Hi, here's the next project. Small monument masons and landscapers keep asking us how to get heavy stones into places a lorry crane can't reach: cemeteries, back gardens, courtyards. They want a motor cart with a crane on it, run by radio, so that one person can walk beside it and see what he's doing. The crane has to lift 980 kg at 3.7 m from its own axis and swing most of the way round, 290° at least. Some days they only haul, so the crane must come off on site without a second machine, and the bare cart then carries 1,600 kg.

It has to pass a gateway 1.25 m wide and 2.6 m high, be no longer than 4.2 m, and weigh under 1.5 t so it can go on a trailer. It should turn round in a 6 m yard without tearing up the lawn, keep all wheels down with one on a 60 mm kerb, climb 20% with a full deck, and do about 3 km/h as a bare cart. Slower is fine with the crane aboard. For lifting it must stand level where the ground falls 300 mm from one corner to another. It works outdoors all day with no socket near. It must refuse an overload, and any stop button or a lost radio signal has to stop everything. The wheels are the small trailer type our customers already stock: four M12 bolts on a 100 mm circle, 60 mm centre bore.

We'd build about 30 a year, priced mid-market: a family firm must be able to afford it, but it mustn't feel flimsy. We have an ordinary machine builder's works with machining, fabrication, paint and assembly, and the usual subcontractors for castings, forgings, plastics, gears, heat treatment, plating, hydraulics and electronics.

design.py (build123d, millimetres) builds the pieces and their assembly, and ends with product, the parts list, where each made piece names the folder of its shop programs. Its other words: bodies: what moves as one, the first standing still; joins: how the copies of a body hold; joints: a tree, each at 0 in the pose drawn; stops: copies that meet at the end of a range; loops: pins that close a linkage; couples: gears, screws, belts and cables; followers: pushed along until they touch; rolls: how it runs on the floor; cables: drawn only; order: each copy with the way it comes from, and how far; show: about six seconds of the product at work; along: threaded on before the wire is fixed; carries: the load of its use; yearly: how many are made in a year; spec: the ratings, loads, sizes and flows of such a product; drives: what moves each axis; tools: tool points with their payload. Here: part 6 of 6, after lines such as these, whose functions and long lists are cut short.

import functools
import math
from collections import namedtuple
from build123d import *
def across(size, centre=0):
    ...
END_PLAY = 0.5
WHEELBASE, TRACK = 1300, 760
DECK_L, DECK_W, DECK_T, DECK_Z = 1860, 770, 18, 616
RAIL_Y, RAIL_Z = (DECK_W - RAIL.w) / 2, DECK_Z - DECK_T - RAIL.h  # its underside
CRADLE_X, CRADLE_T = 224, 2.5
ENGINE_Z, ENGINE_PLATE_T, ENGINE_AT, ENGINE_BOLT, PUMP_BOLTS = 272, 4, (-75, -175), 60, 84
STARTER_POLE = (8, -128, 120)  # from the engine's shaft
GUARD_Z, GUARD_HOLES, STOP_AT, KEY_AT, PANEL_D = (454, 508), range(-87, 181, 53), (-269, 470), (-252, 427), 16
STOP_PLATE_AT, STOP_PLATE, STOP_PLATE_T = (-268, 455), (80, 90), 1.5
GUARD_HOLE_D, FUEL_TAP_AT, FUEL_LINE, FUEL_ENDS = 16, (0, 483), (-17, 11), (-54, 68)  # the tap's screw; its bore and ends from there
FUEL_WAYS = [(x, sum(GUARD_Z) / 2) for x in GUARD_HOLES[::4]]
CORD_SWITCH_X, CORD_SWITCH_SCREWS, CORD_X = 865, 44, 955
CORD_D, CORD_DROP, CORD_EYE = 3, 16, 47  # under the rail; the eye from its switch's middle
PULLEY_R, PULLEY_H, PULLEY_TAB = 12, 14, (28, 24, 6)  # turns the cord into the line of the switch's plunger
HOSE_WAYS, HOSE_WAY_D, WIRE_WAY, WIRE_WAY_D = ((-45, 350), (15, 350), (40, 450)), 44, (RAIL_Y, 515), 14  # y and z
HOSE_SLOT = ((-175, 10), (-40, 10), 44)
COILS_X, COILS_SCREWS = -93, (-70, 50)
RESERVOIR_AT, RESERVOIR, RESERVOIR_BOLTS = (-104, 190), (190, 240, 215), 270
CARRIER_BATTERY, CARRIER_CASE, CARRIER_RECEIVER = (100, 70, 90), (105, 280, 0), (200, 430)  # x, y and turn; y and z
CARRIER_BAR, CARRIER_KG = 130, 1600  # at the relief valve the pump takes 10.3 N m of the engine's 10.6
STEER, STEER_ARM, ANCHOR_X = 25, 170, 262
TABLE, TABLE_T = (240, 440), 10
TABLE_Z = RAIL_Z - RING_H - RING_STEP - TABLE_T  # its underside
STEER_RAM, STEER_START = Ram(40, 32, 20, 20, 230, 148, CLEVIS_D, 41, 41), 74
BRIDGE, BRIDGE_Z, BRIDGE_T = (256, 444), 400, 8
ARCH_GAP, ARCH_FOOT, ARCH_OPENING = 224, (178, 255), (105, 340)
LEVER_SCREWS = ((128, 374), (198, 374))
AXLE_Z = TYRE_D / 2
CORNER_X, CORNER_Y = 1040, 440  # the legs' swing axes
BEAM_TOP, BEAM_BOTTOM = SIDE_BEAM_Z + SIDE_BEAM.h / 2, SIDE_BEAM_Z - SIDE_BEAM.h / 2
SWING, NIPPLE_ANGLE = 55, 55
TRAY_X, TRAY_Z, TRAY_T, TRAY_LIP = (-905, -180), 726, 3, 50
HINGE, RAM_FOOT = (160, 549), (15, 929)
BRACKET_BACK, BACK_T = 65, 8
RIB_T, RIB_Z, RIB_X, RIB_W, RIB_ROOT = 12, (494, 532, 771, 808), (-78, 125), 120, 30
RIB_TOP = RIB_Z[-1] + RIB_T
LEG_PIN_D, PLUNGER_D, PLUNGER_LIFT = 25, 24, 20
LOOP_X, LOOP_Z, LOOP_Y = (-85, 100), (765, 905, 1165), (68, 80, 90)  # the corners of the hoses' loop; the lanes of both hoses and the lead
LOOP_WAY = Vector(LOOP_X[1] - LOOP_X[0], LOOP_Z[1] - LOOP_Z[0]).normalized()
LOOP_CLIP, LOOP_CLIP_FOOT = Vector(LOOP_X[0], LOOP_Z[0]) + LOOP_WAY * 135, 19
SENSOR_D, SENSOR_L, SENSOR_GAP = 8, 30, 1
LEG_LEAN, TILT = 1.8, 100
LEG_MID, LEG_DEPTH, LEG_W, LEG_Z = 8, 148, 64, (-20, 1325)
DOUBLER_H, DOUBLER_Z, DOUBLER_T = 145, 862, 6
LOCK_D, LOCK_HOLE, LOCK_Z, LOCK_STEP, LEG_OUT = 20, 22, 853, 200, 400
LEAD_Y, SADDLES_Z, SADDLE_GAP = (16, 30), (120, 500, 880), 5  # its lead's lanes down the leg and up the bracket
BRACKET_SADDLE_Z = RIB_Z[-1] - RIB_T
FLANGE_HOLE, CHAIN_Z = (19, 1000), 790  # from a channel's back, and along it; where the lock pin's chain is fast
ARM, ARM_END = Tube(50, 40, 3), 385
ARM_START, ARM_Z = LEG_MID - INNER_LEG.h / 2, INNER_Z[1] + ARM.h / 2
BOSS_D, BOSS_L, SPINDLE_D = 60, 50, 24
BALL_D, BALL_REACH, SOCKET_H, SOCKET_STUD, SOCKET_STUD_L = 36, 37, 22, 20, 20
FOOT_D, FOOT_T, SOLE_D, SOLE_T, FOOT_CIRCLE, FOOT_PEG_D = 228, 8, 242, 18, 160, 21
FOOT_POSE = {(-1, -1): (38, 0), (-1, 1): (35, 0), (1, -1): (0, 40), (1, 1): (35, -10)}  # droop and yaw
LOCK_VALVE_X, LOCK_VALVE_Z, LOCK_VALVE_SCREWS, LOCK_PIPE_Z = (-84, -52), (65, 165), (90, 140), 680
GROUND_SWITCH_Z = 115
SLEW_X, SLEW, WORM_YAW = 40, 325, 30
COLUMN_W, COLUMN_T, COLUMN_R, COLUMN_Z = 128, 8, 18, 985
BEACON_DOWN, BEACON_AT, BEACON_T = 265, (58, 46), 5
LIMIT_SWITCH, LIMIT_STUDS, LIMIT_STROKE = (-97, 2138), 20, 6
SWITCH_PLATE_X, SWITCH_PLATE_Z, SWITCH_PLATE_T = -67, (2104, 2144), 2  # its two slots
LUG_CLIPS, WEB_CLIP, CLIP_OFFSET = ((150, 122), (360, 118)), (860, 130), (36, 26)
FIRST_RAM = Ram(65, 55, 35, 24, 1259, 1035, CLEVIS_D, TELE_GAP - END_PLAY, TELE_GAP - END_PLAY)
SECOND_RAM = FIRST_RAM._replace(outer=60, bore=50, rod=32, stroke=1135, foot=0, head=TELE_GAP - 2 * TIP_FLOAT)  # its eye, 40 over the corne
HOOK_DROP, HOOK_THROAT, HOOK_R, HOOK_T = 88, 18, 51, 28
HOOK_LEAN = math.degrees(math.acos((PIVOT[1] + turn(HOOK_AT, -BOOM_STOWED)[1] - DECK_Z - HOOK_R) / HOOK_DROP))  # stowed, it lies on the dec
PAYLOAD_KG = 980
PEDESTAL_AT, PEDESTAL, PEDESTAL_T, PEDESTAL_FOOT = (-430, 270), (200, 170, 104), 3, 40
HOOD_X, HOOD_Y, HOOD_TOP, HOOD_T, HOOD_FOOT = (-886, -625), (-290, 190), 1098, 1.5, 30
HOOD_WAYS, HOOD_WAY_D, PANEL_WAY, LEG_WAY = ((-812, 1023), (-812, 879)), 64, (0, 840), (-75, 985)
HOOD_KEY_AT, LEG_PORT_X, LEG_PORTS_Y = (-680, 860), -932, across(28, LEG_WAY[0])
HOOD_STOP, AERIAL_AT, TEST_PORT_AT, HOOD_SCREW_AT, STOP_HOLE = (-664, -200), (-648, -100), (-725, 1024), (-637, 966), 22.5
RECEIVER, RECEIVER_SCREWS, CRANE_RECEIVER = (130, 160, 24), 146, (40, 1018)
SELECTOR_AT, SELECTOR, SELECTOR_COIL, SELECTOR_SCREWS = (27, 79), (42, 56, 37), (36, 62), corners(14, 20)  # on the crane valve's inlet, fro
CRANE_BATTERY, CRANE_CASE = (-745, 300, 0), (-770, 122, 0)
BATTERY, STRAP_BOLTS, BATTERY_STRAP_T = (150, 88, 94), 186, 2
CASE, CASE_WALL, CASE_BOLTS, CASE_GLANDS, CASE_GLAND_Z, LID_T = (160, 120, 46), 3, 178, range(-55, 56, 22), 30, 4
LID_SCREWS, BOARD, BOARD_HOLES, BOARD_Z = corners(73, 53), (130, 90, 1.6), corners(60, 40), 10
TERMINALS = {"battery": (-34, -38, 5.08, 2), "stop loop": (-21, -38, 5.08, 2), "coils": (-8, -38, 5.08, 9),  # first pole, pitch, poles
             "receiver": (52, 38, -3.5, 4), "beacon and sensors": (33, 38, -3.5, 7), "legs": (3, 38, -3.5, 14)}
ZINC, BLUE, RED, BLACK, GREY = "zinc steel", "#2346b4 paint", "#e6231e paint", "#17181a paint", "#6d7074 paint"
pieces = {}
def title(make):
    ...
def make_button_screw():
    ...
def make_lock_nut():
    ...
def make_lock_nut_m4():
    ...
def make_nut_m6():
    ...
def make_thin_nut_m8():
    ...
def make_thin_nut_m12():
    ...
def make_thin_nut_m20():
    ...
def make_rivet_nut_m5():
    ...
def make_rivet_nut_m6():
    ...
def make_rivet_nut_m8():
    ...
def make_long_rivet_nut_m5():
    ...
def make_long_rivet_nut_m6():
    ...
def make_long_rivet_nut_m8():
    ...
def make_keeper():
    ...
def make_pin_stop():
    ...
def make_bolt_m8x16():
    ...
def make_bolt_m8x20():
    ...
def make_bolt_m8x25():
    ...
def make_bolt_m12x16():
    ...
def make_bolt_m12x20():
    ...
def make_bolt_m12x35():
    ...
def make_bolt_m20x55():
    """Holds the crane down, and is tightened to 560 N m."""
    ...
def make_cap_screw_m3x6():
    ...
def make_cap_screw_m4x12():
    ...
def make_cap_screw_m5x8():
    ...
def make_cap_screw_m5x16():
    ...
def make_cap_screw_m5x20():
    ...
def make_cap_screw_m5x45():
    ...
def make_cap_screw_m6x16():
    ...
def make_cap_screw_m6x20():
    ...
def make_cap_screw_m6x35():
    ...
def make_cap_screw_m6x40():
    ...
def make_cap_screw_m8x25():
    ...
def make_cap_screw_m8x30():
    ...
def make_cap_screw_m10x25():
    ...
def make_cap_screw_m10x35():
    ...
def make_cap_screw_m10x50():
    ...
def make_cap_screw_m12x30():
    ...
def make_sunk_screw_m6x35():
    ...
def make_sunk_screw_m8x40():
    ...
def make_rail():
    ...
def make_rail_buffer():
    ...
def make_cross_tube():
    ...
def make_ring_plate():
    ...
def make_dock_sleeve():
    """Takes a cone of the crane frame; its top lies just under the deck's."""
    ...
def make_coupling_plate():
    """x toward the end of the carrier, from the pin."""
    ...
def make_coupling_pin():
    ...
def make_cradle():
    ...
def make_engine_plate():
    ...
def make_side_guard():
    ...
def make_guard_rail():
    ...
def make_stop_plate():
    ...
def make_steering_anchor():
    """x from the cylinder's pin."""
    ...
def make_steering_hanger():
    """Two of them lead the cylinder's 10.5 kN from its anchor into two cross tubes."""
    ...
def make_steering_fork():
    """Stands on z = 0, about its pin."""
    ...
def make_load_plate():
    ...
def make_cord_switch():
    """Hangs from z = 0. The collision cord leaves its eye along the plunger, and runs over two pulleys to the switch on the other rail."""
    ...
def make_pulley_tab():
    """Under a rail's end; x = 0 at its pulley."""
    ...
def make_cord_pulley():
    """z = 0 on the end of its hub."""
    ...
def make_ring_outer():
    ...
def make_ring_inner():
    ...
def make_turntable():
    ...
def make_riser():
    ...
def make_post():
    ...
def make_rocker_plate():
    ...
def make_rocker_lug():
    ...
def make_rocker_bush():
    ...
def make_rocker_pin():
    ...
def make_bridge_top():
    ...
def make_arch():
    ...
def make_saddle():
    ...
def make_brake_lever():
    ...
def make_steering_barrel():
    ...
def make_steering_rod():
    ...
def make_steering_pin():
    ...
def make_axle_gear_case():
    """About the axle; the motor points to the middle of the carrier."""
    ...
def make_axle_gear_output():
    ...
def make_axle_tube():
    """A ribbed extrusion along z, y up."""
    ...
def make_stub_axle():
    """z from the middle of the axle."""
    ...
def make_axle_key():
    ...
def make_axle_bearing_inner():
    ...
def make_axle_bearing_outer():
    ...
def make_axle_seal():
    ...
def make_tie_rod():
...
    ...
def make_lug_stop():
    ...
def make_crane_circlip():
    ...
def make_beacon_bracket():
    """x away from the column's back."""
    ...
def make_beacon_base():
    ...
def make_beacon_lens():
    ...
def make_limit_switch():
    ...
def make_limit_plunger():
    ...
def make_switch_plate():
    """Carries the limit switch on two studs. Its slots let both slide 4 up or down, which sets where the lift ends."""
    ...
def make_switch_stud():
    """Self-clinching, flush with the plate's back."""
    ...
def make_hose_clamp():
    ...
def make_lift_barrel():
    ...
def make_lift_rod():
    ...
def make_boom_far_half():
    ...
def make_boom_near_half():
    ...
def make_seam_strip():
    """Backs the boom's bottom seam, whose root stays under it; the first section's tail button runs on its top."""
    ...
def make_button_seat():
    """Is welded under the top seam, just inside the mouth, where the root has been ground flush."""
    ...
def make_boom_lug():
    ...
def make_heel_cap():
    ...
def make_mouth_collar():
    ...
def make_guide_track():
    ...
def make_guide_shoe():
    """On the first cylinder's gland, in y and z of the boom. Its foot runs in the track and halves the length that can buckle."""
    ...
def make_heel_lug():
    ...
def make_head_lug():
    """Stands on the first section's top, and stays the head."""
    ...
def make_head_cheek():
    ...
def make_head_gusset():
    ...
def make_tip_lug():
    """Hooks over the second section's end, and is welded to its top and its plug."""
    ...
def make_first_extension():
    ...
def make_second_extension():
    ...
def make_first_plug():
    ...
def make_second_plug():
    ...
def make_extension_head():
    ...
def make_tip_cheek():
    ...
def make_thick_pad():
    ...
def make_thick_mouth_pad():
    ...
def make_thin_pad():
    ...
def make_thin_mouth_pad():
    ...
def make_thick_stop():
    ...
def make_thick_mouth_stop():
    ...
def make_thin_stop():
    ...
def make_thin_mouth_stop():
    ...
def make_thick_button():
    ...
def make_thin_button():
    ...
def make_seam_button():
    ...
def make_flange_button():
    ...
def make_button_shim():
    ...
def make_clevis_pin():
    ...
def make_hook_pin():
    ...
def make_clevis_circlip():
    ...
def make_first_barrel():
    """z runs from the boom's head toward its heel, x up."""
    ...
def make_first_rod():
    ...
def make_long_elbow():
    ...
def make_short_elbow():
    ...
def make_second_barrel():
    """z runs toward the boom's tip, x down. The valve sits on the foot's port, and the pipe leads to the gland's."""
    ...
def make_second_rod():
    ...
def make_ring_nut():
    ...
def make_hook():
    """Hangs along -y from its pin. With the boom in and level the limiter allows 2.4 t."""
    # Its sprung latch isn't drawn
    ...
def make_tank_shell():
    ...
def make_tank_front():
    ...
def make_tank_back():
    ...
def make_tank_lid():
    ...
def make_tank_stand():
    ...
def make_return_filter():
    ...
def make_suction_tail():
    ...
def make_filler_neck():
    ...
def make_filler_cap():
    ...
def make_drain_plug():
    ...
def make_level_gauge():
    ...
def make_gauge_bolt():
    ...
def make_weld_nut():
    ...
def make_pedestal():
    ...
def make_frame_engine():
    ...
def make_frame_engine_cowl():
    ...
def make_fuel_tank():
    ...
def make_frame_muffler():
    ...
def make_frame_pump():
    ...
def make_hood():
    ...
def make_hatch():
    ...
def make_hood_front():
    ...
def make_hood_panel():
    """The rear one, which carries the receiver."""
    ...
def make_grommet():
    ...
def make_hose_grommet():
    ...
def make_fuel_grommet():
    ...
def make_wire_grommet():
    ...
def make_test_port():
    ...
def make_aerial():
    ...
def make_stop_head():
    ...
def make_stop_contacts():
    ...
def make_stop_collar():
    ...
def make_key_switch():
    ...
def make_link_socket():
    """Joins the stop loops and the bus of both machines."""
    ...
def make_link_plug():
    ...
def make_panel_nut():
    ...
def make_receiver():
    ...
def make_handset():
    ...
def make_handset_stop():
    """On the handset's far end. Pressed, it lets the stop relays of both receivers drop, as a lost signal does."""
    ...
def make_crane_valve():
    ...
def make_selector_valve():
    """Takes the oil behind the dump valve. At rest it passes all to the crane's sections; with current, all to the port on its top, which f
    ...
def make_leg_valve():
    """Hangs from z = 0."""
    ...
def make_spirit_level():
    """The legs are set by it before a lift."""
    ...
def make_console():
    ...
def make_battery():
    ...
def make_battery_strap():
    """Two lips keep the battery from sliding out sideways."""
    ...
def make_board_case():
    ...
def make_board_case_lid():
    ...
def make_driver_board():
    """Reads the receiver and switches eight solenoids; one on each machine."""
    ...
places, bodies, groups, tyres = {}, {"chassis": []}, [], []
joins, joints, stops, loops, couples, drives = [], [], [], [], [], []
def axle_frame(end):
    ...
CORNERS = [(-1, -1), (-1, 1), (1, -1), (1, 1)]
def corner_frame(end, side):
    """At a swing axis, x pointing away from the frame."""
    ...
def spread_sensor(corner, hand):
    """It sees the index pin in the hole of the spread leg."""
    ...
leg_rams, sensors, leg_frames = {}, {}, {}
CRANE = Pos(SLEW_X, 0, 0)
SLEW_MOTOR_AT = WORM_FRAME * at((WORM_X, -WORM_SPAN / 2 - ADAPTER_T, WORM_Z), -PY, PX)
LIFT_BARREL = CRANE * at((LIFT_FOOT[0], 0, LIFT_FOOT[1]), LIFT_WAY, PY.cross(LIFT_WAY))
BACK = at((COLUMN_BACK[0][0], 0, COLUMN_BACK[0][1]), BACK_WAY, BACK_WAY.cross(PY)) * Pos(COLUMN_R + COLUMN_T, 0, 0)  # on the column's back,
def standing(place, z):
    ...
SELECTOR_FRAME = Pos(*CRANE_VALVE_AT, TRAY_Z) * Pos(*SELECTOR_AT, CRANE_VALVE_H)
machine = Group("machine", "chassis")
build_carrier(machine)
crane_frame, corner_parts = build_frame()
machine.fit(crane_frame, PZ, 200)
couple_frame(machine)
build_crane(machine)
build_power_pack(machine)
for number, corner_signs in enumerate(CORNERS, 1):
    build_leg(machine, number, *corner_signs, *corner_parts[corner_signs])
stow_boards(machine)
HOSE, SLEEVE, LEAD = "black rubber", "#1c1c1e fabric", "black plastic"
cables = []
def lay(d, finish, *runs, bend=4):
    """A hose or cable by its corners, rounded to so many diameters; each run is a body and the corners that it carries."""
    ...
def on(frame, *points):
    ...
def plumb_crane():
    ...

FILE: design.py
def plumb_leg(k, end, side):
    """Two hoses from the hand valve, along the beam, and in a loop over the bracket; beside them the lead of the leg's three switches; and the lock pin's chain."""
    corner, barrel, hand = corner_frame(end, side), leg_rams[end, side], -side
    loop = lambda out: (f"bracket {k}", *on(corner, *((x, hand * out, z) for x, z in zip((*LOOP_X, LOOP_X[1]), LOOP_Z))))
    for n, out in enumerate(LOOP_Y[:2]):
        x, z = -944 - 16 * n, 806 - 8 * (end + 1)
        start = [(x, side * 110, z), (x, side * (385 - 14 * n), z)]
        if end > 0:
            start += [(-800, side * (425 + 13 * n), BEAM_TOP + 7), (760, side * (425 - 13 * n), BEAM_TOP + 7)]
        else:
            start += [(-850 + 12 * n, side * 410, z - 20), (-850 + 12 * n, side * (CORNER_Y + out), LOOP_Z[0])]
        port = (across(16, sum(LOCK_VALVE_X) / 2)[n], hand * 16, LOCK_VALVE_Z[1])
        lay(11, HOSE, ("chassis", *start), loop(out), (f"leg ram {k} barrel", *on(barrel, (port[0], hand * (58 + 12 * n), 250), (*port[:2], 190), port)), bend=7)

    spread = spread_sensor(corner, end * side)
    tail, slot_z = (spread * Pos(0, 0, SENSOR_L)).position, BEAM_TOP + 62 + 4 * end
    case = Vector(CRANE_CASE[0] + CASE_GLANDS[5], CRANE_CASE[1] - CASE[1] / 2 - 14, TRAY_Z + CASE_GLAND_Z)
    way = (PANEL_WAY[0] + 6 * side, PANEL_WAY[1] - 6 + 4 * end)
    run = [case, case - (0, 22, 0), (case.X, case.Y - 22, way[1]), (-850, case.Y - 22, way[1]), (-865, *way), (-903, *way), (-903, side * 140, slot_z), (-922, side * 250, slot_z), (-922, side * 350, slot_z)]
    run += [(-800, side * 455, BEAM_TOP + 3), (800, side * 455, BEAM_TOP + 3)] * (end > 0)
    lay(4, LEAD, ("chassis", *run, *on(spread, (0, 0, SENSOR_L + 30)), tail))
    switch = LOCK_VALVE_X[0] - 20
    onward = on(corner, (-190, hand * LOOP_Y[2], LOOP_Z[0] + 10))
    to_switch = f"leg ram {k} barrel", *on(barrel, (switch - 30, hand * 82, 250), (switch - 30, 0, GROUND_SWITCH_Z), (switch, 0, GROUND_SWITCH_Z))
    lay(4, LEAD, ("chassis", tail, *on(spread, (0, 0, SENSOR_L + 45)), *onward), loop(LOOP_Y[2]), to_switch, bend=7)
    # The lead of the "out" sensor turns round beside the hinge, where lowering the leg only slackens it, and shares the loop's sheath to the ground switch's plug
    leg, sensor, inboard = leg_frames[end, side], sensors[end, side], -end * side
    face, back, down, up = LEG_MID - (LEG_DEPTH + SADDLE_GAP) / 2, BRACKET_BACK + BACK_T + SADDLE_GAP / 2, inboard * LEAD_Y[0], -inboard * LEAD_Y[1]
    over, lane, join = RIB_TOP + 18, hand * LOOP_Y[2], LOOP_CLIP - LOOP_WAY * 70
    lay(4, LEAD, (f"leg {k}", *on(sensor, (0, 0, SENSOR_L), (0, 0, SENSOR_L + 20)), *on(leg, (face, down, SADDLES_Z[-1] + 30), (face, down, -18), (face - 14, up, -18))),
        (f"bracket {k}", *on(corner, (back, up, BRACKET_SADDLE_Z - 12), (back, up, over), (RIB_X[0] - 14, up, over), (RIB_X[0] - 14, lane, over), (join.X, lane, join.Y)), *loop(LOOP_Y[2])[2:]), to_switch)
    near, outer, bow = -end * (LEG_W / 2 + DOUBLER_T + 9), LEG_MID + LEG_DEPTH / 2 + 2, LOCK_Z + end * 10
    lay(4, ZINC, (f"lock pin {k}", *on(leg, (LEG_MID + 22, near, bow), (LEG_MID + 38, near, bow), (LEG_MID + 44, near, CHAIN_Z - 60))),
        (f"leg {k}", *on(leg, (outer + 8, near, CHAIN_Z - 50), (outer + 8, near / 2, CHAIN_Z), (outer, 0, CHAIN_Z))), bend=3.2)


def wire_board(frame, *entries):
    """The cores from each gland to their poles; an entry is a gland, a terminal and the poles that it feeds."""
    entry_z = BOARD_Z + BOARD[2] + 4.5
    for gland, name, *poles in entries:
        first, y, pitch, count = TERMINALS[name]
        for pole in poles or range(count):
            x0, x1, outside = CASE_GLANDS[gland], first + pitch * pole, math.copysign(CASE[1] / 2 - 9, y)
            over = [(x0, outside, CASE_GLAND_Z)] if y < 0 else [(x0, -30, CASE_GLAND_Z), (x1, outside, CASE_GLAND_Z)]
            lay(2.2, LEAD, ("chassis", *on(frame, (x0, -CASE[1] / 2 - 14, CASE_GLAND_Z), *over, (x1, outside, entry_z), (x1, y * 1.12, entry_z))), bend=3.1 if y < 0 else 9)


def wire_crane():
    wire_board(standing(CRANE_CASE, TRAY_Z), (0, "receiver"), (1, "beacon and sensors"), (2, "coils"), (3, "stop loop"), (4, "battery"), (5, "legs"))
    x, y, z = CRANE_CASE[0], CRANE_CASE[1] - CASE[1] / 2 - 14, TRAY_Z + CASE_GLAND_Z
    glands = [((x + dx, y, z), (x + dx, y - 26, z)) for dx in CASE_GLANDS]
    poles = [(CRANE_BATTERY[0] + dx, CRANE_BATTERY[1] + BATTERY[1] / 2 - 13, TRAY_Z + BATTERY[2] + 6) for dx in across(BATTERY[0] - 30)]
    receiver_at, stop_at = (HOOD_X[0], *CRANE_RECEIVER), (*HOOD_STOP, HOOD_TOP - HOOD_T - 40)
    lay(6, LEAD, ("chassis", *glands[0], (x + CASE_GLANDS[0], y - 26, receiver_at[2]), (-855, receiver_at[1], receiver_at[2] - 2), Vector(receiver_at) - (0, 0, 2)))
    lay(3, LEAD, ("chassis", (*AERIAL_AT, HOOD_TOP - 8), (*AERIAL_AT, 1060), (-840, receiver_at[1], receiver_at[2] + 3.5), Vector(receiver_at) + (0, 0, 3.5)))
    bus, (way_x, way_z) = Vector(receiver_at) - (0, 6, 0), HOOD_WAYS[1]
    lay(5, LEAD, ("chassis", bus, bus + (26, -6, 0), (-860, -255, 1000), (way_x - 10, -255, way_z + 17), (way_x - 10, -385, way_z + 17), (-660, -342, 784), (-280, -333, 780), *on(SLEW_MOTOR_AT, (0, 0, 220), (0, 0, 136))))
    lay(7, LEAD, ("chassis", *glands[1], (x + CASE_GLANDS[1], y - 26, 930), (HOOD_WAYS[0][0], -115, 930)))
    lay(8, LEAD, ("chassis", *glands[2], (x + CASE_GLANDS[2], y - 26, 940), (-736, y - 34, 940), (-738, -40, 940), (-738, -40, TRAY_Z + 76)), bend=3.1)
    coil = ((reach, -SELECTOR[1] / 2 - SELECTOR_COIL[1] / 2, SELECTOR[2] / 2) for reach in (SELECTOR_COIL[0] / 2, 44))
    lay(5, LEAD, ("chassis", *on(SELECTOR_FRAME, *coil), (-738, -40, 885), (-738, -40, TRAY_Z + 76)), bend=3.2)
    lay(7, LEAD, ("chassis", *glands[3], (x + CASE_GLANDS[3], y - 26, 970), (*HOOD_STOP, 970), stop_at), bend=3.5)
    relays = Vector(receiver_at) + (0, 6, 1)
    lay(6, LEAD, ("chassis", Vector(stop_at) - (9, 0, 0), (HOOD_STOP[0] - 9, HOOD_STOP[1], relays.Z), relays + (70, 0, 0), relays))
    for n, (pole, finish) in enumerate(zip(poles, ("red plastic", LEAD))):
        gland, leave = (Vector(p) + (4.5 * n - 2, 0, 0) for p in glands[4]), Vector(pole) - (0, 7, 0)
        to_battery = [(-600, 14, 826 + 5 * n), (-600, 230 + 8 * n, pole[2]), (pole[0], 230 + 8 * n, pole[2]), leave]
        if n:
            lay(4, finish, ("chassis", *gland, (glands[4][1][0] + 2.5, 14, 831), *to_battery))
        else:
            key = [Vector(HOOD_KEY_AT[0] + dx, HOOD_Y[0] + 34, HOOD_KEY_AT[1]) for dx in across(6)]
            lay(4, finish, ("chassis", *gland, (glands[4][1][0] - 2, 14, 812), (key[0].X, -10, 812), (key[0].X, -200, key[0].Z), key[0]))
            lay(4, finish, ("chassis", key[1], (key[1].X, -200, key[1].Z), (key[1].X, 14, 826), *to_battery))
        leave, starter = Vector(pole) + (0, 7, 0), Vector(PEDESTAL_AT[0] - 95, PEDESTAL_AT[1] + 40 - 20 * n, 890)
        lay(7, finish, ("chassis", leave, leave + (0, 42 - 12 * n, 0), (-590 - 12 * n, leave.Y + 42 - 12 * n, pole[2]), (-590 - 12 * n, starter.Y, starter.Z), starter))
    beacon = on(CRANE * BACK, (BEACON_AT[0], -BEACON_AT[1] + 14, -BEACON_DOWN - 5), (BEACON_AT[0], -BEACON_AT[1] + 14, -BEACON_DOWN - 45), (CLIP_OFFSET[1], 50, -BEACON_DOWN - 45))
    lay(5, LEAD, ("column", *beacon))
    lay(5, LEAD, ("column", *on(CRANE * BACK, (CLIP_OFFSET[1] + 10, 64, -800), (CLIP_OFFSET[1] + 10, 64, -930)), (-95, 40, 1215), (-45, 100, 1215)),
        ("lift ram barrel", *on(LIFT_BARREL, (58, 110, 50), (90, 15, 10), (58, 15, 10), (58, 15, 36))), bend=3.2)
    plug = Vector(KEY_AT[0], DECK_W / 2 + CRADLE_T + STOP_PLATE_T + 46, KEY_AT[1])
    lay(8, LEAD, ("chassis", plug, (plug.X, 495, plug.Z), (plug.X, 495, 765), (-585, 395, 765), (-585, 60, 765), (-585, -10, 828), (-655, -10, 828), (-655, -60, 930), (HOOD_STOP[0] + 9, HOOD_STOP[1], 960),
                  Vector(stop_at) + (9, 0, 0)), bend=3.5)
    switch = Vector(SLEW_X + LIMIT_SWITCH[0], -COLUMN_W / 2 - SWITCH_PLATE_T - 8, LIMIT_SWITCH[1] - 21)
    lay(5, LEAD, ("column", switch, switch - (0, 0, 50), *on(CRANE * BACK, (CLIP_OFFSET[1], 72, -190))))
    tail, front = on(sensors["stowed"], (0, 0, SENSOR_L), (0, 0, SENSOR_L + 30)), on(CRANE, (-24, 20, 2000), (-24, COLUMN_W / 2 + 5, 2000))
    lay(4, LEAD, ("column", *tail, *front, *on(CRANE * BACK, (3, -COLUMN_W / 2 - 3, -180), (3, 20, -180), (CLIP_OFFSET[1], 68, -200))))


def plumb_carrier():
    x, y = ENGINE_AT
    (front_y, z), (feed_y, _), _ = HOSE_WAYS
    slot_y, port_z, tank_y = HOSE_SLOT[0][1], ENGINE_Z - 42, RESERVOIR_AT[1] - RESERVOIR[1] / 2
    lay(19, HOSE, ("chassis", (x + 15, tank_y, 360), (x + 15, slot_y - 5, 360), (x + 15, slot_y - 5, port_z), (x + 15, y + 31, port_z)), bend=3.3)
    lay(14, HOSE, ("chassis", (x - 40, y, port_z), (-168, y, port_z), (-168, slot_y, port_z), (-168, slot_y, z - 9), (-CRADLE_X, slot_y, z - 9)))
    lay(14, HOSE, ("chassis", (-CRADLE_X, feed_y + 4, z + 9), (-160, feed_y + 4, z + 9), (-160, tank_y, z + 9)), bend=3.5)
    ram_z = {end: TABLE_Z + TABLE_T * (end < 0) - end * (STEER_RAM.foot + 1) / 2 for end in (-1, 1)}
    motor_x, motor_z, ram_y, face = WHEELBASE / 2 - 170, AXLE_Z + 68, STEER_ARM - STEER_RAM.outer / 2, -CRADLE_X - 120
    for n, dy in enumerate((-7, 7)):
        lay(13, HOSE, ("chassis", (-CRADLE_X, front_y + dy, z - 7), (275, front_y + dy, z - 7), (370, front_y + dy, 440)), ("front axle", (motor_x, 2 * dy, 440), (motor_x, 2 * dy, motor_z)))
        lay(13, HOSE, ("chassis", (face, -100 + 2 * dy, 322), (face - 55, -100 + 2 * dy, 322), (face - 45, -90 + 2 * dy, 460)), ("rear turntable", (-motor_x, 2 * dy, 460), (-motor_x, 2 * dy, motor_z)))
        port = ANCHOR_X + 45 + 160 * n
        lay(10, HOSE, ("chassis", (-CRADLE_X, front_y + dy, z + 7), (262, front_y + dy, z + 7)), ("front steering ram barrel", (port, -90, ram_z[1]), (port, -ram_y, ram_z[1])))
        lay(10, HOSE, ("chassis", (face, 60 + 2 * dy, 385), (face - 40, 60 + 2 * dy, 385), (face - 40, 60 + 2 * dy, ram_z[-1])), ("rear steering ram barrel", (-port, 100, ram_z[-1]), (-port, ram_y, ram_z[-1])))
    lay(8, HOSE, ("chassis", (-CRADLE_X, front_y, z), (285, front_y, z), (365, front_y, 425)), ("front axle", (motor_x + 25, 0, 425), (motor_x + 25, 0, motor_z + 1)))
    lay(8, HOSE, ("chassis", (face, -100, 335), (face - 62, -100, 335), (face - 52, -90, 440)), ("rear turntable", (-motor_x - 25, 0, 440), (-motor_x - 25, 0, motor_z + 1)))
    guard = -DECK_W / 2 - CRADLE_T
    for barb, (way_x, way_z) in zip(FUEL_ENDS, FUEL_WAYS):
        lay(6, HOSE, ("chassis", (FUEL_TAP_AT[0] + barb, guard - FUEL_LINE[1], FUEL_TAP_AT[1] + FUEL_LINE[0]), (way_x, guard - 26, way_z), (way_x, y - 140, way_z)), bend=3.1)
    lever = Vector(ARCH_GAP / 2 + BRIDGE_T + 20, (LEVER_SCREWS[0][0] + LEVER_SCREWS[1][0]) / 2, LEVER_SCREWS[0][1] - 37)
    for end, body in ((-1, "rear turntable"), (1, "front axle")):
        lay(5, LEAD, (body, *on(axle_frame(end), lever, (lever.X, lever.Y, AXLE_Z + 20), (lever.X, 0, AXLE_Z + 20), (104, 0, AXLE_Z + 20))), bend=6)


def wire_carrier():
    wire_board(standing(CARRIER_CASE, ENGINE_Z), (0, "battery", 1), (1, "battery", 0), (2, "coils"), (3, "stop loop"), (4, "receiver", 0, 1, 2), (5, "receiver"))
    x, y, z = CARRIER_CASE[0], CARRIER_CASE[1] - CASE[1] / 2 - 14, ENGINE_Z + CASE_GLAND_Z
    glands = [((x + dx, y, z), (x + dx, y - 30, z)) for dx in CASE_GLANDS]
    poles = [(CARRIER_BATTERY[0] - BATTERY[1] / 2 + 13, CARRIER_BATTERY[1] + dy, ENGINE_Z + BATTERY[2] + 12) for dy in across(BATTERY[0] - 30)]
    (way_y, way_z), switch_x, switch_z = HOSE_WAYS[2], CORD_SWITCH_X - 58, RAIL_Z - 14
    lay(5, LEAD, ("chassis", *glands[1], (glands[1][0][0], y - 30, 407), (poles[1][0], poles[1][1] + 3, 407), Vector(poles[1]) + (0, 3, 0)))
    back = DECK_W / 2 + CRADLE_T + STOP_PLATE_T
    for n, start in enumerate(([*glands[0], (glands[0][0][0], y - 30, way_z - 11)], [Vector(poles[0]) + (0, 3, 0), (poles[0][0], poles[0][1] + 3, way_z - 11)])):
        lane, key = way_y + 3 - 7 * n, Vector(KEY_AT[0] - 3 + 6 * n, 34 - back, KEY_AT[1])
        lay(5, "red plastic", ("chassis", *start, (20, lane, way_z - 11), (key.X, lane, way_z - 11), (key.X, -250, key.Z), key), bend=3.5)
    socket = Vector(KEY_AT[0], back - 24, KEY_AT[1])
    lay(5, LEAD, ("chassis", *glands[4], (glands[4][0][0], y - 30, way_z - 3), (20, way_y + 12, way_z - 3), (socket.X, way_y + 12, way_z - 3), (socket.X, 250, socket.Z), socket), bend=3.5)
    lay(6, LEAD, ("chassis", socket - (4, 0, 0), (socket.X - 4, 300, socket.Z), (STOP_AT[0] - 10, 300, STOP_AT[1]), (STOP_AT[0] - 10, back - CRADLE_T - STOP_PLATE_T - 40, STOP_AT[1])), bend=3.5)
    starter = Vector(*ENGINE_AT, ENGINE_Z) + STARTER_POLE - (56, 0, 0)
    lay(7, "red plastic", ("chassis", Vector(poles[0]) - (0, 3, 0), (poles[0][0], poles[0][1] - 3, 420), (-200, -20, 400), (-200, -300, 335), starter - (35, 0, 0), starter))
    lay(7, LEAD, ("chassis", Vector(poles[1]) - (0, 3, 0), (poles[1][0], poles[1][1] - 3, 420), (20, 60, 420), (ENGINE_AT[0], -10, 385), (ENGINE_AT[0], ENGINE_AT[1] + 96, 385)))
    coil = (COILS_X - CRADLE_X + 21, 20, way_z)
    lay(8, LEAD, ("chassis", *glands[2], (x, y - 30, way_z), (10, way_y - 8, way_z), (-250, way_y - 8, way_z), (-270, coil[1], way_z), coil), bend=3.5)
    stop = lambda side, dz: (STOP_AT[0], side * (DECK_W / 2 - 40), STOP_AT[1] + dz)
    relays, face = CARRIER_RECEIVER[0] - 42, CRADLE_X - CRADLE_T - RECEIVER[2]
    lay(7, LEAD, ("chassis", glands[3][0], (glands[3][0][0], relays, z), (209, relays, z), (209, relays, CARRIER_RECEIVER[1] - RECEIVER[1] / 2)))
    lay(7, LEAD, ("chassis", (face, y - 30, way_z + 9), (glands[3][0][0], y - 30, way_z + 9), (20, way_y + 4, way_z + 9), (-262, way_y + 4, way_z + 9), (STOP_AT[0], 125, stop(1, -9)[2]), stop(1, -9)))
    lay(6, LEAD, ("chassis", *glands[5], (209, CARRIER_RECEIVER[0] - 24, z), (209, CARRIER_RECEIVER[0] - 24, CARRIER_RECEIVER[1] - RECEIVER[1] / 2)))
    lay(7, LEAD, ("chassis", stop(1, 0), (STOP_AT[0], 280, STOP_AT[1]), (-240, 200, STOP_AT[1]), (-240, -200, STOP_AT[1]), (STOP_AT[0], -280, STOP_AT[1]), stop(-1, 0)))
    for end, side in CORNERS:
        y = side * RAIL_Y
        lay(6, LEAD, ("chassis", stop(side, 9), (STOP_AT[0], side * 315, STOP_AT[1] + 9), (STOP_AT[0], side * 315, WIRE_WAY[1]), (STOP_AT[0] + end * 22, y, WIRE_WAY[1]), (end * 400, y, WIRE_WAY[1]), (end * 500, y, switch_z), (end * switch_x, y, switch_z)))
    for end in (-1, 1):
        eye = CORD_SWITCH_X + CORD_EYE + 5
        run = ((eye, -RAIL_Y), (CORD_X, -RAIL_Y), (CORD_X, RAIL_Y), (eye, RAIL_Y))
        lay(CORD_D, "red plastic", ("chassis", *((end * x, y, RAIL_Z - CORD_DROP) for x, y in run)), bend=PULLEY_R / CORD_D)


plumb_crane()
wire_crane()
for number, corner_signs in enumerate(CORNERS, 1):
    plumb_leg(number, *corner_signs)
plumb_carrier()
wire_carrier()


def standing_legs():
    """The tilt at which the soles of the drawn-out legs meet the floor, and the ankles that lay them flat."""
    reach, sole = (ARM_END + BOSS_L + BALL_REACH, ARM_Z + LEG_OUT), SOCKET_H + FOOT_T + SOLE_T + END_PLAY
    past_level = math.degrees(math.asin((HINGE[1] - sole) / math.hypot(*reach)) - math.atan2(*reach))
    move = {}
    for k, (end, side) in enumerate(CORNERS, 1):
        droop, yaw = map(math.radians, FOOT_POSE[end, side])
        move[f"tilt {k}"] = 90 + past_level - LEG_LEAN
        move[f"ankle {k}.lean"] = end * (math.degrees(math.atan(math.tan(droop) / math.cos(yaw))) + past_level)
        move[f"ankle {k}.tilt"] = -end * math.degrees(math.asin(math.cos(droop) * math.sin(yaw)))
    return {joint: round(angle, 2) for joint, angle in move.items()}


def copies(make):
    part = make()
    return [place * part for place in places[title(make)]]


if __name__ == "__main__":
    assembly = Compound(children=[
        *copies(make_button_screw),  # Button screw
        *copies(make_lock_nut),  # Lock nut
        *copies(make_lock_nut_m4),  # Lock nut m4
        *copies(make_nut_m6),  # Nut m6
        *copies(make_thin_nut_m8),  # Thin nut m8
        *copies(make_thin_nut_m12),  # Thin nut m12
        *copies(make_thin_nut_m20),  # Thin nut m20
        *copies(make_rivet_nut_m5),  # Rivet nut m5
        *copies(make_rivet_nut_m6),  # Rivet nut m6
        *copies(make_rivet_nut_m8),  # Rivet nut m8
        *copies(make_long_rivet_nut_m5),  # Long rivet nut m5
        *copies(make_long_rivet_nut_m6),  # Long rivet nut m6
        *copies(make_long_rivet_nut_m8),  # Long rivet nut m8
        *copies(make_keeper),  # Keeper
        *copies(make_pin_stop),  # Pin stop
        *copies(make_bolt_m8x16),  # Bolt m8x16
        *copies(make_bolt_m8x20),  # Bolt m8x20
        *copies(make_bolt_m8x25),  # Bolt m8x25
        *copies(make_bolt_m12x16),  # Bolt m12x16
        *copies(make_bolt_m12x20),  # Bolt m12x20
        *copies(make_bolt_m12x35),  # Bolt m12x35
        *copies(make_bolt_m20x55),  # Bolt m20x55
        *copies(make_cap_screw_m3x6),  # Cap screw m3x6
        *copies(make_cap_screw_m4x12),  # Cap screw m4x12
        *copies(make_cap_screw_m5x8),  # Cap screw m5x8
        *copies(make_cap_screw_m5x16),  # Cap screw m5x16
        *copies(make_cap_screw_m5x20),  # Cap screw m5x20
        *copies(make_cap_screw_m5x45),  # Cap screw m5x45
        *copies(make_cap_screw_m6x16),  # Cap screw m6x16
        *copies(make_cap_screw_m6x20),  # Cap screw m6x20
        *copies(make_cap_screw_m6x35),  # Cap screw m6x35
        *copies(make_cap_screw_m6x40),  # Cap screw m6x40
        *copies(make_cap_screw_m8x25),  # Cap screw m8x25
        *copies(make_cap_screw_m8x30),  # Cap screw m8x30
        *copies(make_cap_screw_m10x25),  # Cap screw m10x25
        *copies(make_cap_screw_m10x35),  # Cap screw m10x35
        *copies(make_cap_screw_m10x50),  # Cap screw m10x50
        *copies(make_cap_screw_m12x30),  # Cap screw m12x30
        *copies(make_sunk_screw_m6x35),  # Sunk screw m6x35
        *copies(make_sunk_screw_m8x40),  # Sunk screw m8x40
        *copies(make_rail),  # Rail
        *copies(make_rail_buffer),  # Rail buffer
        *copies(make_cross_tube),  # Cross tube
        *copies(make_ring_plate),  # Ring plate
        *copies(make_dock_sleeve),  # Dock sleeve
        *copies(make_coupling_plate),  # Coupling plate
        *copies(make_coupling_pin),  # Coupling pin
        *copies(make_cradle),  # Cradle
        *copies(make_engine_plate),  # Engine plate
        *copies(make_side_guard),  # Side guard
        *copies(make_guard_rail),  # Guard rail
        *copies(make_stop_plate),  # Stop plate
        *copies(make_steering_anchor),  # Steering anchor
        *copies(make_steering_hanger),  # Steering hanger
        *copies(make_steering_fork),  # Steering fork
        *copies(make_load_plate),  # Load plate
        *copies(make_cord_switch),  # Cord switch
        *copies(make_pulley_tab),  # Pulley tab
        *copies(make_cord_pulley),  # Cord pulley
        *copies(make_ring_outer),  # Ring outer
        *copies(make_ring_inner),  # Ring inner
        *copies(make_turntable),  # Turntable
        *copies(make_riser),  # Riser
        *copies(make_post),  # Post
        *copies(make_rocker_plate),  # Rocker plate
        *copies(make_rocker_lug),  # Rocker lug
        *copies(make_rocker_bush),  # Rocker bush
        *copies(make_rocker_pin),  # Rocker pin
        *copies(make_bridge_top),  # Bridge top
        *copies(make_arch),  # Arch
        *copies(make_saddle),  # Saddle
        *copies(make_brake_lever),  # Brake lever
        *copies(make_steering_barrel),  # Steering barrel
        *copies(make_steering_rod),  # Steering rod
        *copies(make_steering_pin),  # Steering pin
        *copies(make_axle_gear_case),  # Axle gear case
        *copies(make_axle_gear_output),  # Axle gear output
        *copies(make_axle_tube),  # Axle tube
        *copies(make_stub_axle),  # Stub axle
        *copies(make_axle_key),  # Axle key
        *copies(make_axle_bearing_inner),  # Axle bearing inner
        *copies(make_axle_bearing_outer),  # Axle bearing outer
        *copies(make_axle_seal),  # Axle seal
        *copies(make_tie_rod),  # Tie rod
        *copies(make_seal_plate),  # Seal plate
        *copies(make_hub),  # Hub
        *copies(make_rim),  # Rim
        *copies(make_tyre),  # Tyre
        *copies(make_carrier_engine),  # Carrier engine
        *copies(make_carrier_engine_cowl),  # Carrier engine cowl
        *copies(make_carrier_muffler),  # Carrier muffler
        *copies(make_starter_boot),  # Starter boot
        *copies(make_fuel_tap),  # Fuel tap
        *copies(make_carrier_pump),  # Carrier pump
        *copies(make_reservoir),  # Reservoir
        *copies(make_manifold),  # Manifold
        *copies(make_manifold_coils),  # Manifold coils
        *copies(make_side_beam),  # Side beam
        *copies(make_end_beam),  # End beam
        *copies(make_crane_beam),  # Crane beam
        *copies(make_crane_seat),  # Crane seat
        *copies(make_corner_sleeve),  # Corner sleeve
        *copies(make_corner_plate),  # Corner plate
        *copies(make_index_sector),  # Index sector
        *copies(make_fishplate),  # Fishplate
        *copies(make_name_plate),  # Name plate
        *copies(make_board_pocket),  # Board pocket
        *copies(make_board_stop),  # Board stop
        *copies(make_ground_board),  # Ground board
        *copies(make_coupling_lug),  # Coupling lug
        *copies(make_guide_tab),  # Guide tab
        *copies(make_dock_cone),  # Dock cone
        *copies(make_tray),  # Tray
        *copies(make_swing_bush),  # Swing bush
        *copies(make_grease_nipple),  # Grease nipple
        *copies(make_cheek),  # Cheek
        *copies(make_bracket_back),  # Bracket back
        *copies(make_rib),  # Rib
        *copies(make_top_rib),  # Top rib
        *copies(make_swing_pin),  # Swing pin
        *copies(make_bracket_pin),  # Bracket pin
        *copies(make_lug_pin),  # Lug pin
        *copies(make_leg_channel),  # Leg channel
        *copies(make_catch_channel),  # Catch channel
        *copies(make_sensor_pad),  # Sensor pad
        *copies(make_catch_bush),  # Catch bush
        *copies(make_cable_saddle),  # Cable saddle
        *copies(make_leg_web),  # Leg web
        *copies(make_leg_stop),  # Leg stop
        *copies(make_heel_plate),  # Heel plate
        *copies(make_hinge_sleeve),  # Hinge sleeve
        *copies(make_hinge_bush),  # Hinge bush
        *copies(make_leg_patch),  # Leg patch
        *copies(make_lock_doubler),  # Lock doubler
        *copies(make_leg_lug),  # Leg lug
        *copies(make_mouth_strap),  # Mouth strap
        *copies(make_mouth_yoke),  # Mouth yoke
        *copies(make_inner_leg),  # Inner leg
        *copies(make_foot_arm),  # Foot arm
        *copies(make_elbow_plate),  # Elbow plate
        *copies(make_bow),  # Bow
        *copies(make_spindle_boss),  # Spindle boss
        *copies(make_foot_spindle),  # Foot spindle
        *copies(make_foot_socket),  # Foot socket
        *copies(make_foot_plate),  # Foot plate
        *copies(make_sole),  # Sole
        *copies(make_leg_barrel),  # Leg barrel
        *copies(make_leg_rod),  # Leg rod
        *copies(make_lock_valve),  # Lock valve
        *copies(make_ground_switch),  # Ground switch
        *copies(make_leg_sensor),  # Leg sensor
        *copies(make_loop_clamp),  # Loop clamp
        *copies(make_lock_pin),  # Lock pin
        *copies(make_plunger_guide),  # Plunger guide
        *copies(make_index_pin),  # Index pin
        *copies(make_slew_base),  # Slew base
        *copies(make_slew_cover),  # Slew cover
        *copies(make_slew_stop),  # Slew stop
        *copies(make_slew_lug),  # Slew lug
        *copies(make_upper_bearing_cone),  # Upper bearing cone
        *copies(make_upper_bearing_cup),  # Upper bearing cup
        *copies(make_lower_bearing_cone),  # Lower bearing cone
        *copies(make_lower_bearing_cup),  # Lower bearing cup
        *copies(make_thrust_washer),  # Thrust washer
        *copies(make_slew_seal),  # Slew seal
        *copies(make_worm_wheel),  # Worm wheel
        *copies(make_worm),  # Worm
        *copies(make_worm_bearing_cone),  # Worm bearing cone
        *copies(make_worm_bearing_cup),  # Worm bearing cup
        *copies(make_worm_shim),  # Worm shim
        *copies(make_motor_adapter),  # Motor adapter
        *copies(make_slew_motor),  # Slew motor
        *copies(make_slew_motor_shaft),  # Slew motor shaft
        *copies(make_slew_brake),  # Slew brake
        *copies(make_slew_brake_shaft),  # Slew brake shaft
        *copies(make_spigot),  # Spigot

        *copies(make_slew_retainer),  # Slew retainer
        *copies(make_slew_shim),  # Slew shim
        *copies(make_column_foot),  # Column foot
        *copies(make_neck_gusset),  # Neck gusset
        *copies(make_column_far_half),  # Column far half
        *copies(make_column_near_half),  # Column near half
        *copies(make_column_front),  # Column front
        *copies(make_type_plate),  # Type plate
        *copies(make_stowed_pad),  # Stowed pad
        *copies(make_column_liner),  # Column liner
        *copies(make_head_cap),  # Head cap
        *copies(make_pivot_sleeve),  # Pivot sleeve
        *copies(make_pivot_bush),  # Pivot bush
        *copies(make_lift_boss),  # Lift boss
        *copies(make_crane_pin),  # Crane pin
        *copies(make_boss_stop),  # Boss stop
        *copies(make_lug_stop),  # Lug stop
        *copies(make_crane_circlip),  # Crane circlip
        *copies(make_beacon_bracket),  # Beacon bracket
        *copies(make_beacon_base),  # Beacon base
        *copies(make_beacon_lens),  # Beacon lens
        *copies(make_limit_switch),  # Limit switch
        *copies(make_limit_plunger),  # Limit plunger
        *copies(make_switch_plate),  # Switch plate
        *copies(make_switch_stud),  # Switch stud
        *copies(make_hose_clamp),  # Hose clamp
        *copies(make_lift_barrel),  # Lift barrel
        *copies(make_lift_rod),  # Lift rod
        *copies(make_boom_far_half),  # Boom far half
        *copies(make_boom_near_half),  # Boom near half
        *copies(make_seam_strip),  # Seam strip
        *copies(make_button_seat),  # Button seat
        *copies(make_boom_lug),  # Boom lug
        *copies(make_heel_cap),  # Heel cap
        *copies(make_mouth_collar),  # Mouth collar
        *copies(make_guide_track),  # Guide track
        *copies(make_guide_shoe),  # Guide shoe
        *copies(make_heel_lug),  # Heel lug
        *copies(make_head_lug),  # Head lug
        *copies(make_head_cheek),  # Head cheek
        *copies(make_head_gusset),  # Head gusset
        *copies(make_tip_lug),  # Tip lug
        *copies(make_first_extension),  # First extension
        *copies(make_second_extension),  # Second extension
        *copies(make_first_plug),  # First plug
        *copies(make_second_plug),  # Second plug
        *copies(make_extension_head),  # Extension head
        *copies(make_tip_cheek),  # Tip cheek
        *copies(make_thick_pad),  # Thick pad
        *copies(make_thick_mouth_pad),  # Thick mouth pad
        *copies(make_thin_pad),  # Thin pad
        *copies(make_thin_mouth_pad),  # Thin mouth pad
        *copies(make_thick_stop),  # Thick stop
        *copies(make_thick_mouth_stop),  # Thick mouth stop
        *copies(make_thin_stop),  # Thin stop
        *copies(make_thin_mouth_stop),  # Thin mouth stop
        *copies(make_thick_button),  # Thick button
        *copies(make_thin_button),  # Thin button
        *copies(make_seam_button),  # Seam button
        *copies(make_flange_button),  # Flange button
        *copies(make_button_shim),  # Button shim
        *copies(make_clevis_pin),  # Clevis pin
        *copies(make_hook_pin),  # Hook pin
        *copies(make_clevis_circlip),  # Clevis circlip
        *copies(make_first_barrel),  # First barrel
        *copies(make_first_rod),  # First rod
        *copies(make_long_elbow),  # Long elbow
        *copies(make_short_elbow),  # Short elbow
        *copies(make_second_barrel),  # Second barrel
        *copies(make_second_rod),  # Second rod
        *copies(make_ring_nut),  # Ring nut
        *copies(make_hook),  # Hook
        *copies(make_tank_shell),  # Tank shell
        *copies(make_tank_front),  # Tank front
        *copies(make_tank_back),  # Tank back
        *copies(make_tank_lid),  # Tank lid
        *copies(make_tank_stand),  # Tank stand
        *copies(make_return_filter),  # Return filter
        *copies(make_suction_tail),  # Suction tail
        *copies(make_filler_neck),  # Filler neck
        *copies(make_filler_cap),  # Filler cap
        *copies(make_drain_plug),  # Drain plug
        *copies(make_level_gauge),  # Level gauge
        *copies(make_gauge_bolt),  # Gauge bolt
        *copies(make_weld_nut),  # Weld nut
        *copies(make_pedestal),  # Pedestal
        *copies(make_frame_engine),  # Frame engine
        *copies(make_frame_engine_cowl),  # Frame engine cowl
        *copies(make_fuel_tank),  # Fuel tank
        *copies(make_frame_muffler),  # Frame muffler
        *copies(make_frame_pump),  # Frame pump
        *copies(make_hood),  # Hood
        *copies(make_hatch),  # Hatch
        *copies(make_hood_front),  # Hood front
        *copies(make_hood_panel),  # Hood panel
        *copies(make_grommet),  # Grommet
        *copies(make_hose_grommet),  # Hose grommet
        *copies(make_fuel_grommet),  # Fuel grommet
        *copies(make_wire_grommet),  # Wire grommet
        *copies(make_test_port),  # Test port
        *copies(make_aerial),  # Aerial
        *copies(make_stop_head),  # Stop head
        *copies(make_stop_contacts),  # Stop contacts
        *copies(make_stop_collar),  # Stop collar
        *copies(make_key_switch),  # Key switch
        *copies(make_link_socket),  # Link socket
        *copies(make_link_plug),  # Link plug
        *copies(make_panel_nut),  # Panel nut
        *copies(make_receiver),  # Receiver
        *copies(make_handset),  # Handset
        *copies(make_handset_stop),  # Handset stop
        *copies(make_crane_valve),  # Crane valve
        *copies(make_selector_valve),  # Selector valve
        *copies(make_leg_valve),  # Leg valve
        *copies(make_spirit_level),  # Spirit level
        *copies(make_console),  # Console
        *copies(make_battery),  # Battery
        *copies(make_battery_strap),  # Battery strap
        *copies(make_board_case),  # Board case
        *copies(make_board_case_lid),  # Board case lid
        *copies(make_driver_board),  # Driver board
    ])

LEGS = range(1, 5)
product = {
    "name": "Radio-controlled carrier with crane frame",
    "yearly": 30,
    "pieces": pieces,
    "bodies": bodies,
    "joins": joins,
    "joints": joints,
    "stops": stops,
    "loops": loops,
    "couples": couples,
    "followers": [{"joint": "limit", "between": ["Limit plunger-1", "Boom lug-1"], "toward": 1}],
    "drives": drives,
    "rolls": {"along": [1, 0, 0], "wheels": tyres},
    "tools": [{"on": "Hook-1", "at": [round(v, 1) for v in (places["Hook"][0] * Pos(0, -HOOK_DROP - HOOK_THROAT, 0)).position], "payload_kg": PAYLOAD_KG}],
    # The hook's load is for spread and drawn-out legs with the carrier coupled, 1.7 times short of tipping, and the deck's for the carrier without its frame
    "carries": [{"on": ["Hook-1"], "newtons": round(PAYLOAD_KG * 9.81)}, {"on": ["Load plate-1"], "newtons": round(CARRIER_KG * 9.81)}],
    "cables": cables,
    "order": groups + machine.steps,
    "show": [
        {"move": {"roll": 600, **{f"index {k}": PLUNGER_LIFT for k in LEGS}}, "seconds": 0.9},
        {"move": {"front steering": 20, "rear steering": -20, **{f"swing {k}": SWING for k in LEGS}}, "seconds": 0.7},
        {"move": {f"{joint} {k}": to for k in LEGS for joint, to in (("index", 0), ("tilt", 80), ("lock", 100))}, "seconds": 0.8},
        {"move": {f"extend {k}": LEG_OUT for k in LEGS}, "seconds": 0.4},
        {"move": {**{f"lock {k}": 0 for k in LEGS}, **standing_legs()}, "seconds": 0.5},
        {"move": {"lift": 105, "hook": round(105 + HOOK_LEAN, 1)}, "seconds": 0.9},
        {"move": {"first": FIRST_RAM.stroke, "slew": 25}, "seconds": 0.7},
        {"move": {"second": SECOND_RAM.stroke, "slew": 50}, "seconds": 0.7},
        {"move": {"lift": 80, "hook": round(80 + HOOK_LEAN, 1)}, "seconds": 0.6},
    ],
    "spec": {"size": [3560, None, 2220], "grams": 1240000, "volts": 12, "mates": [["Hub-1", "PCD 100"]]},
}
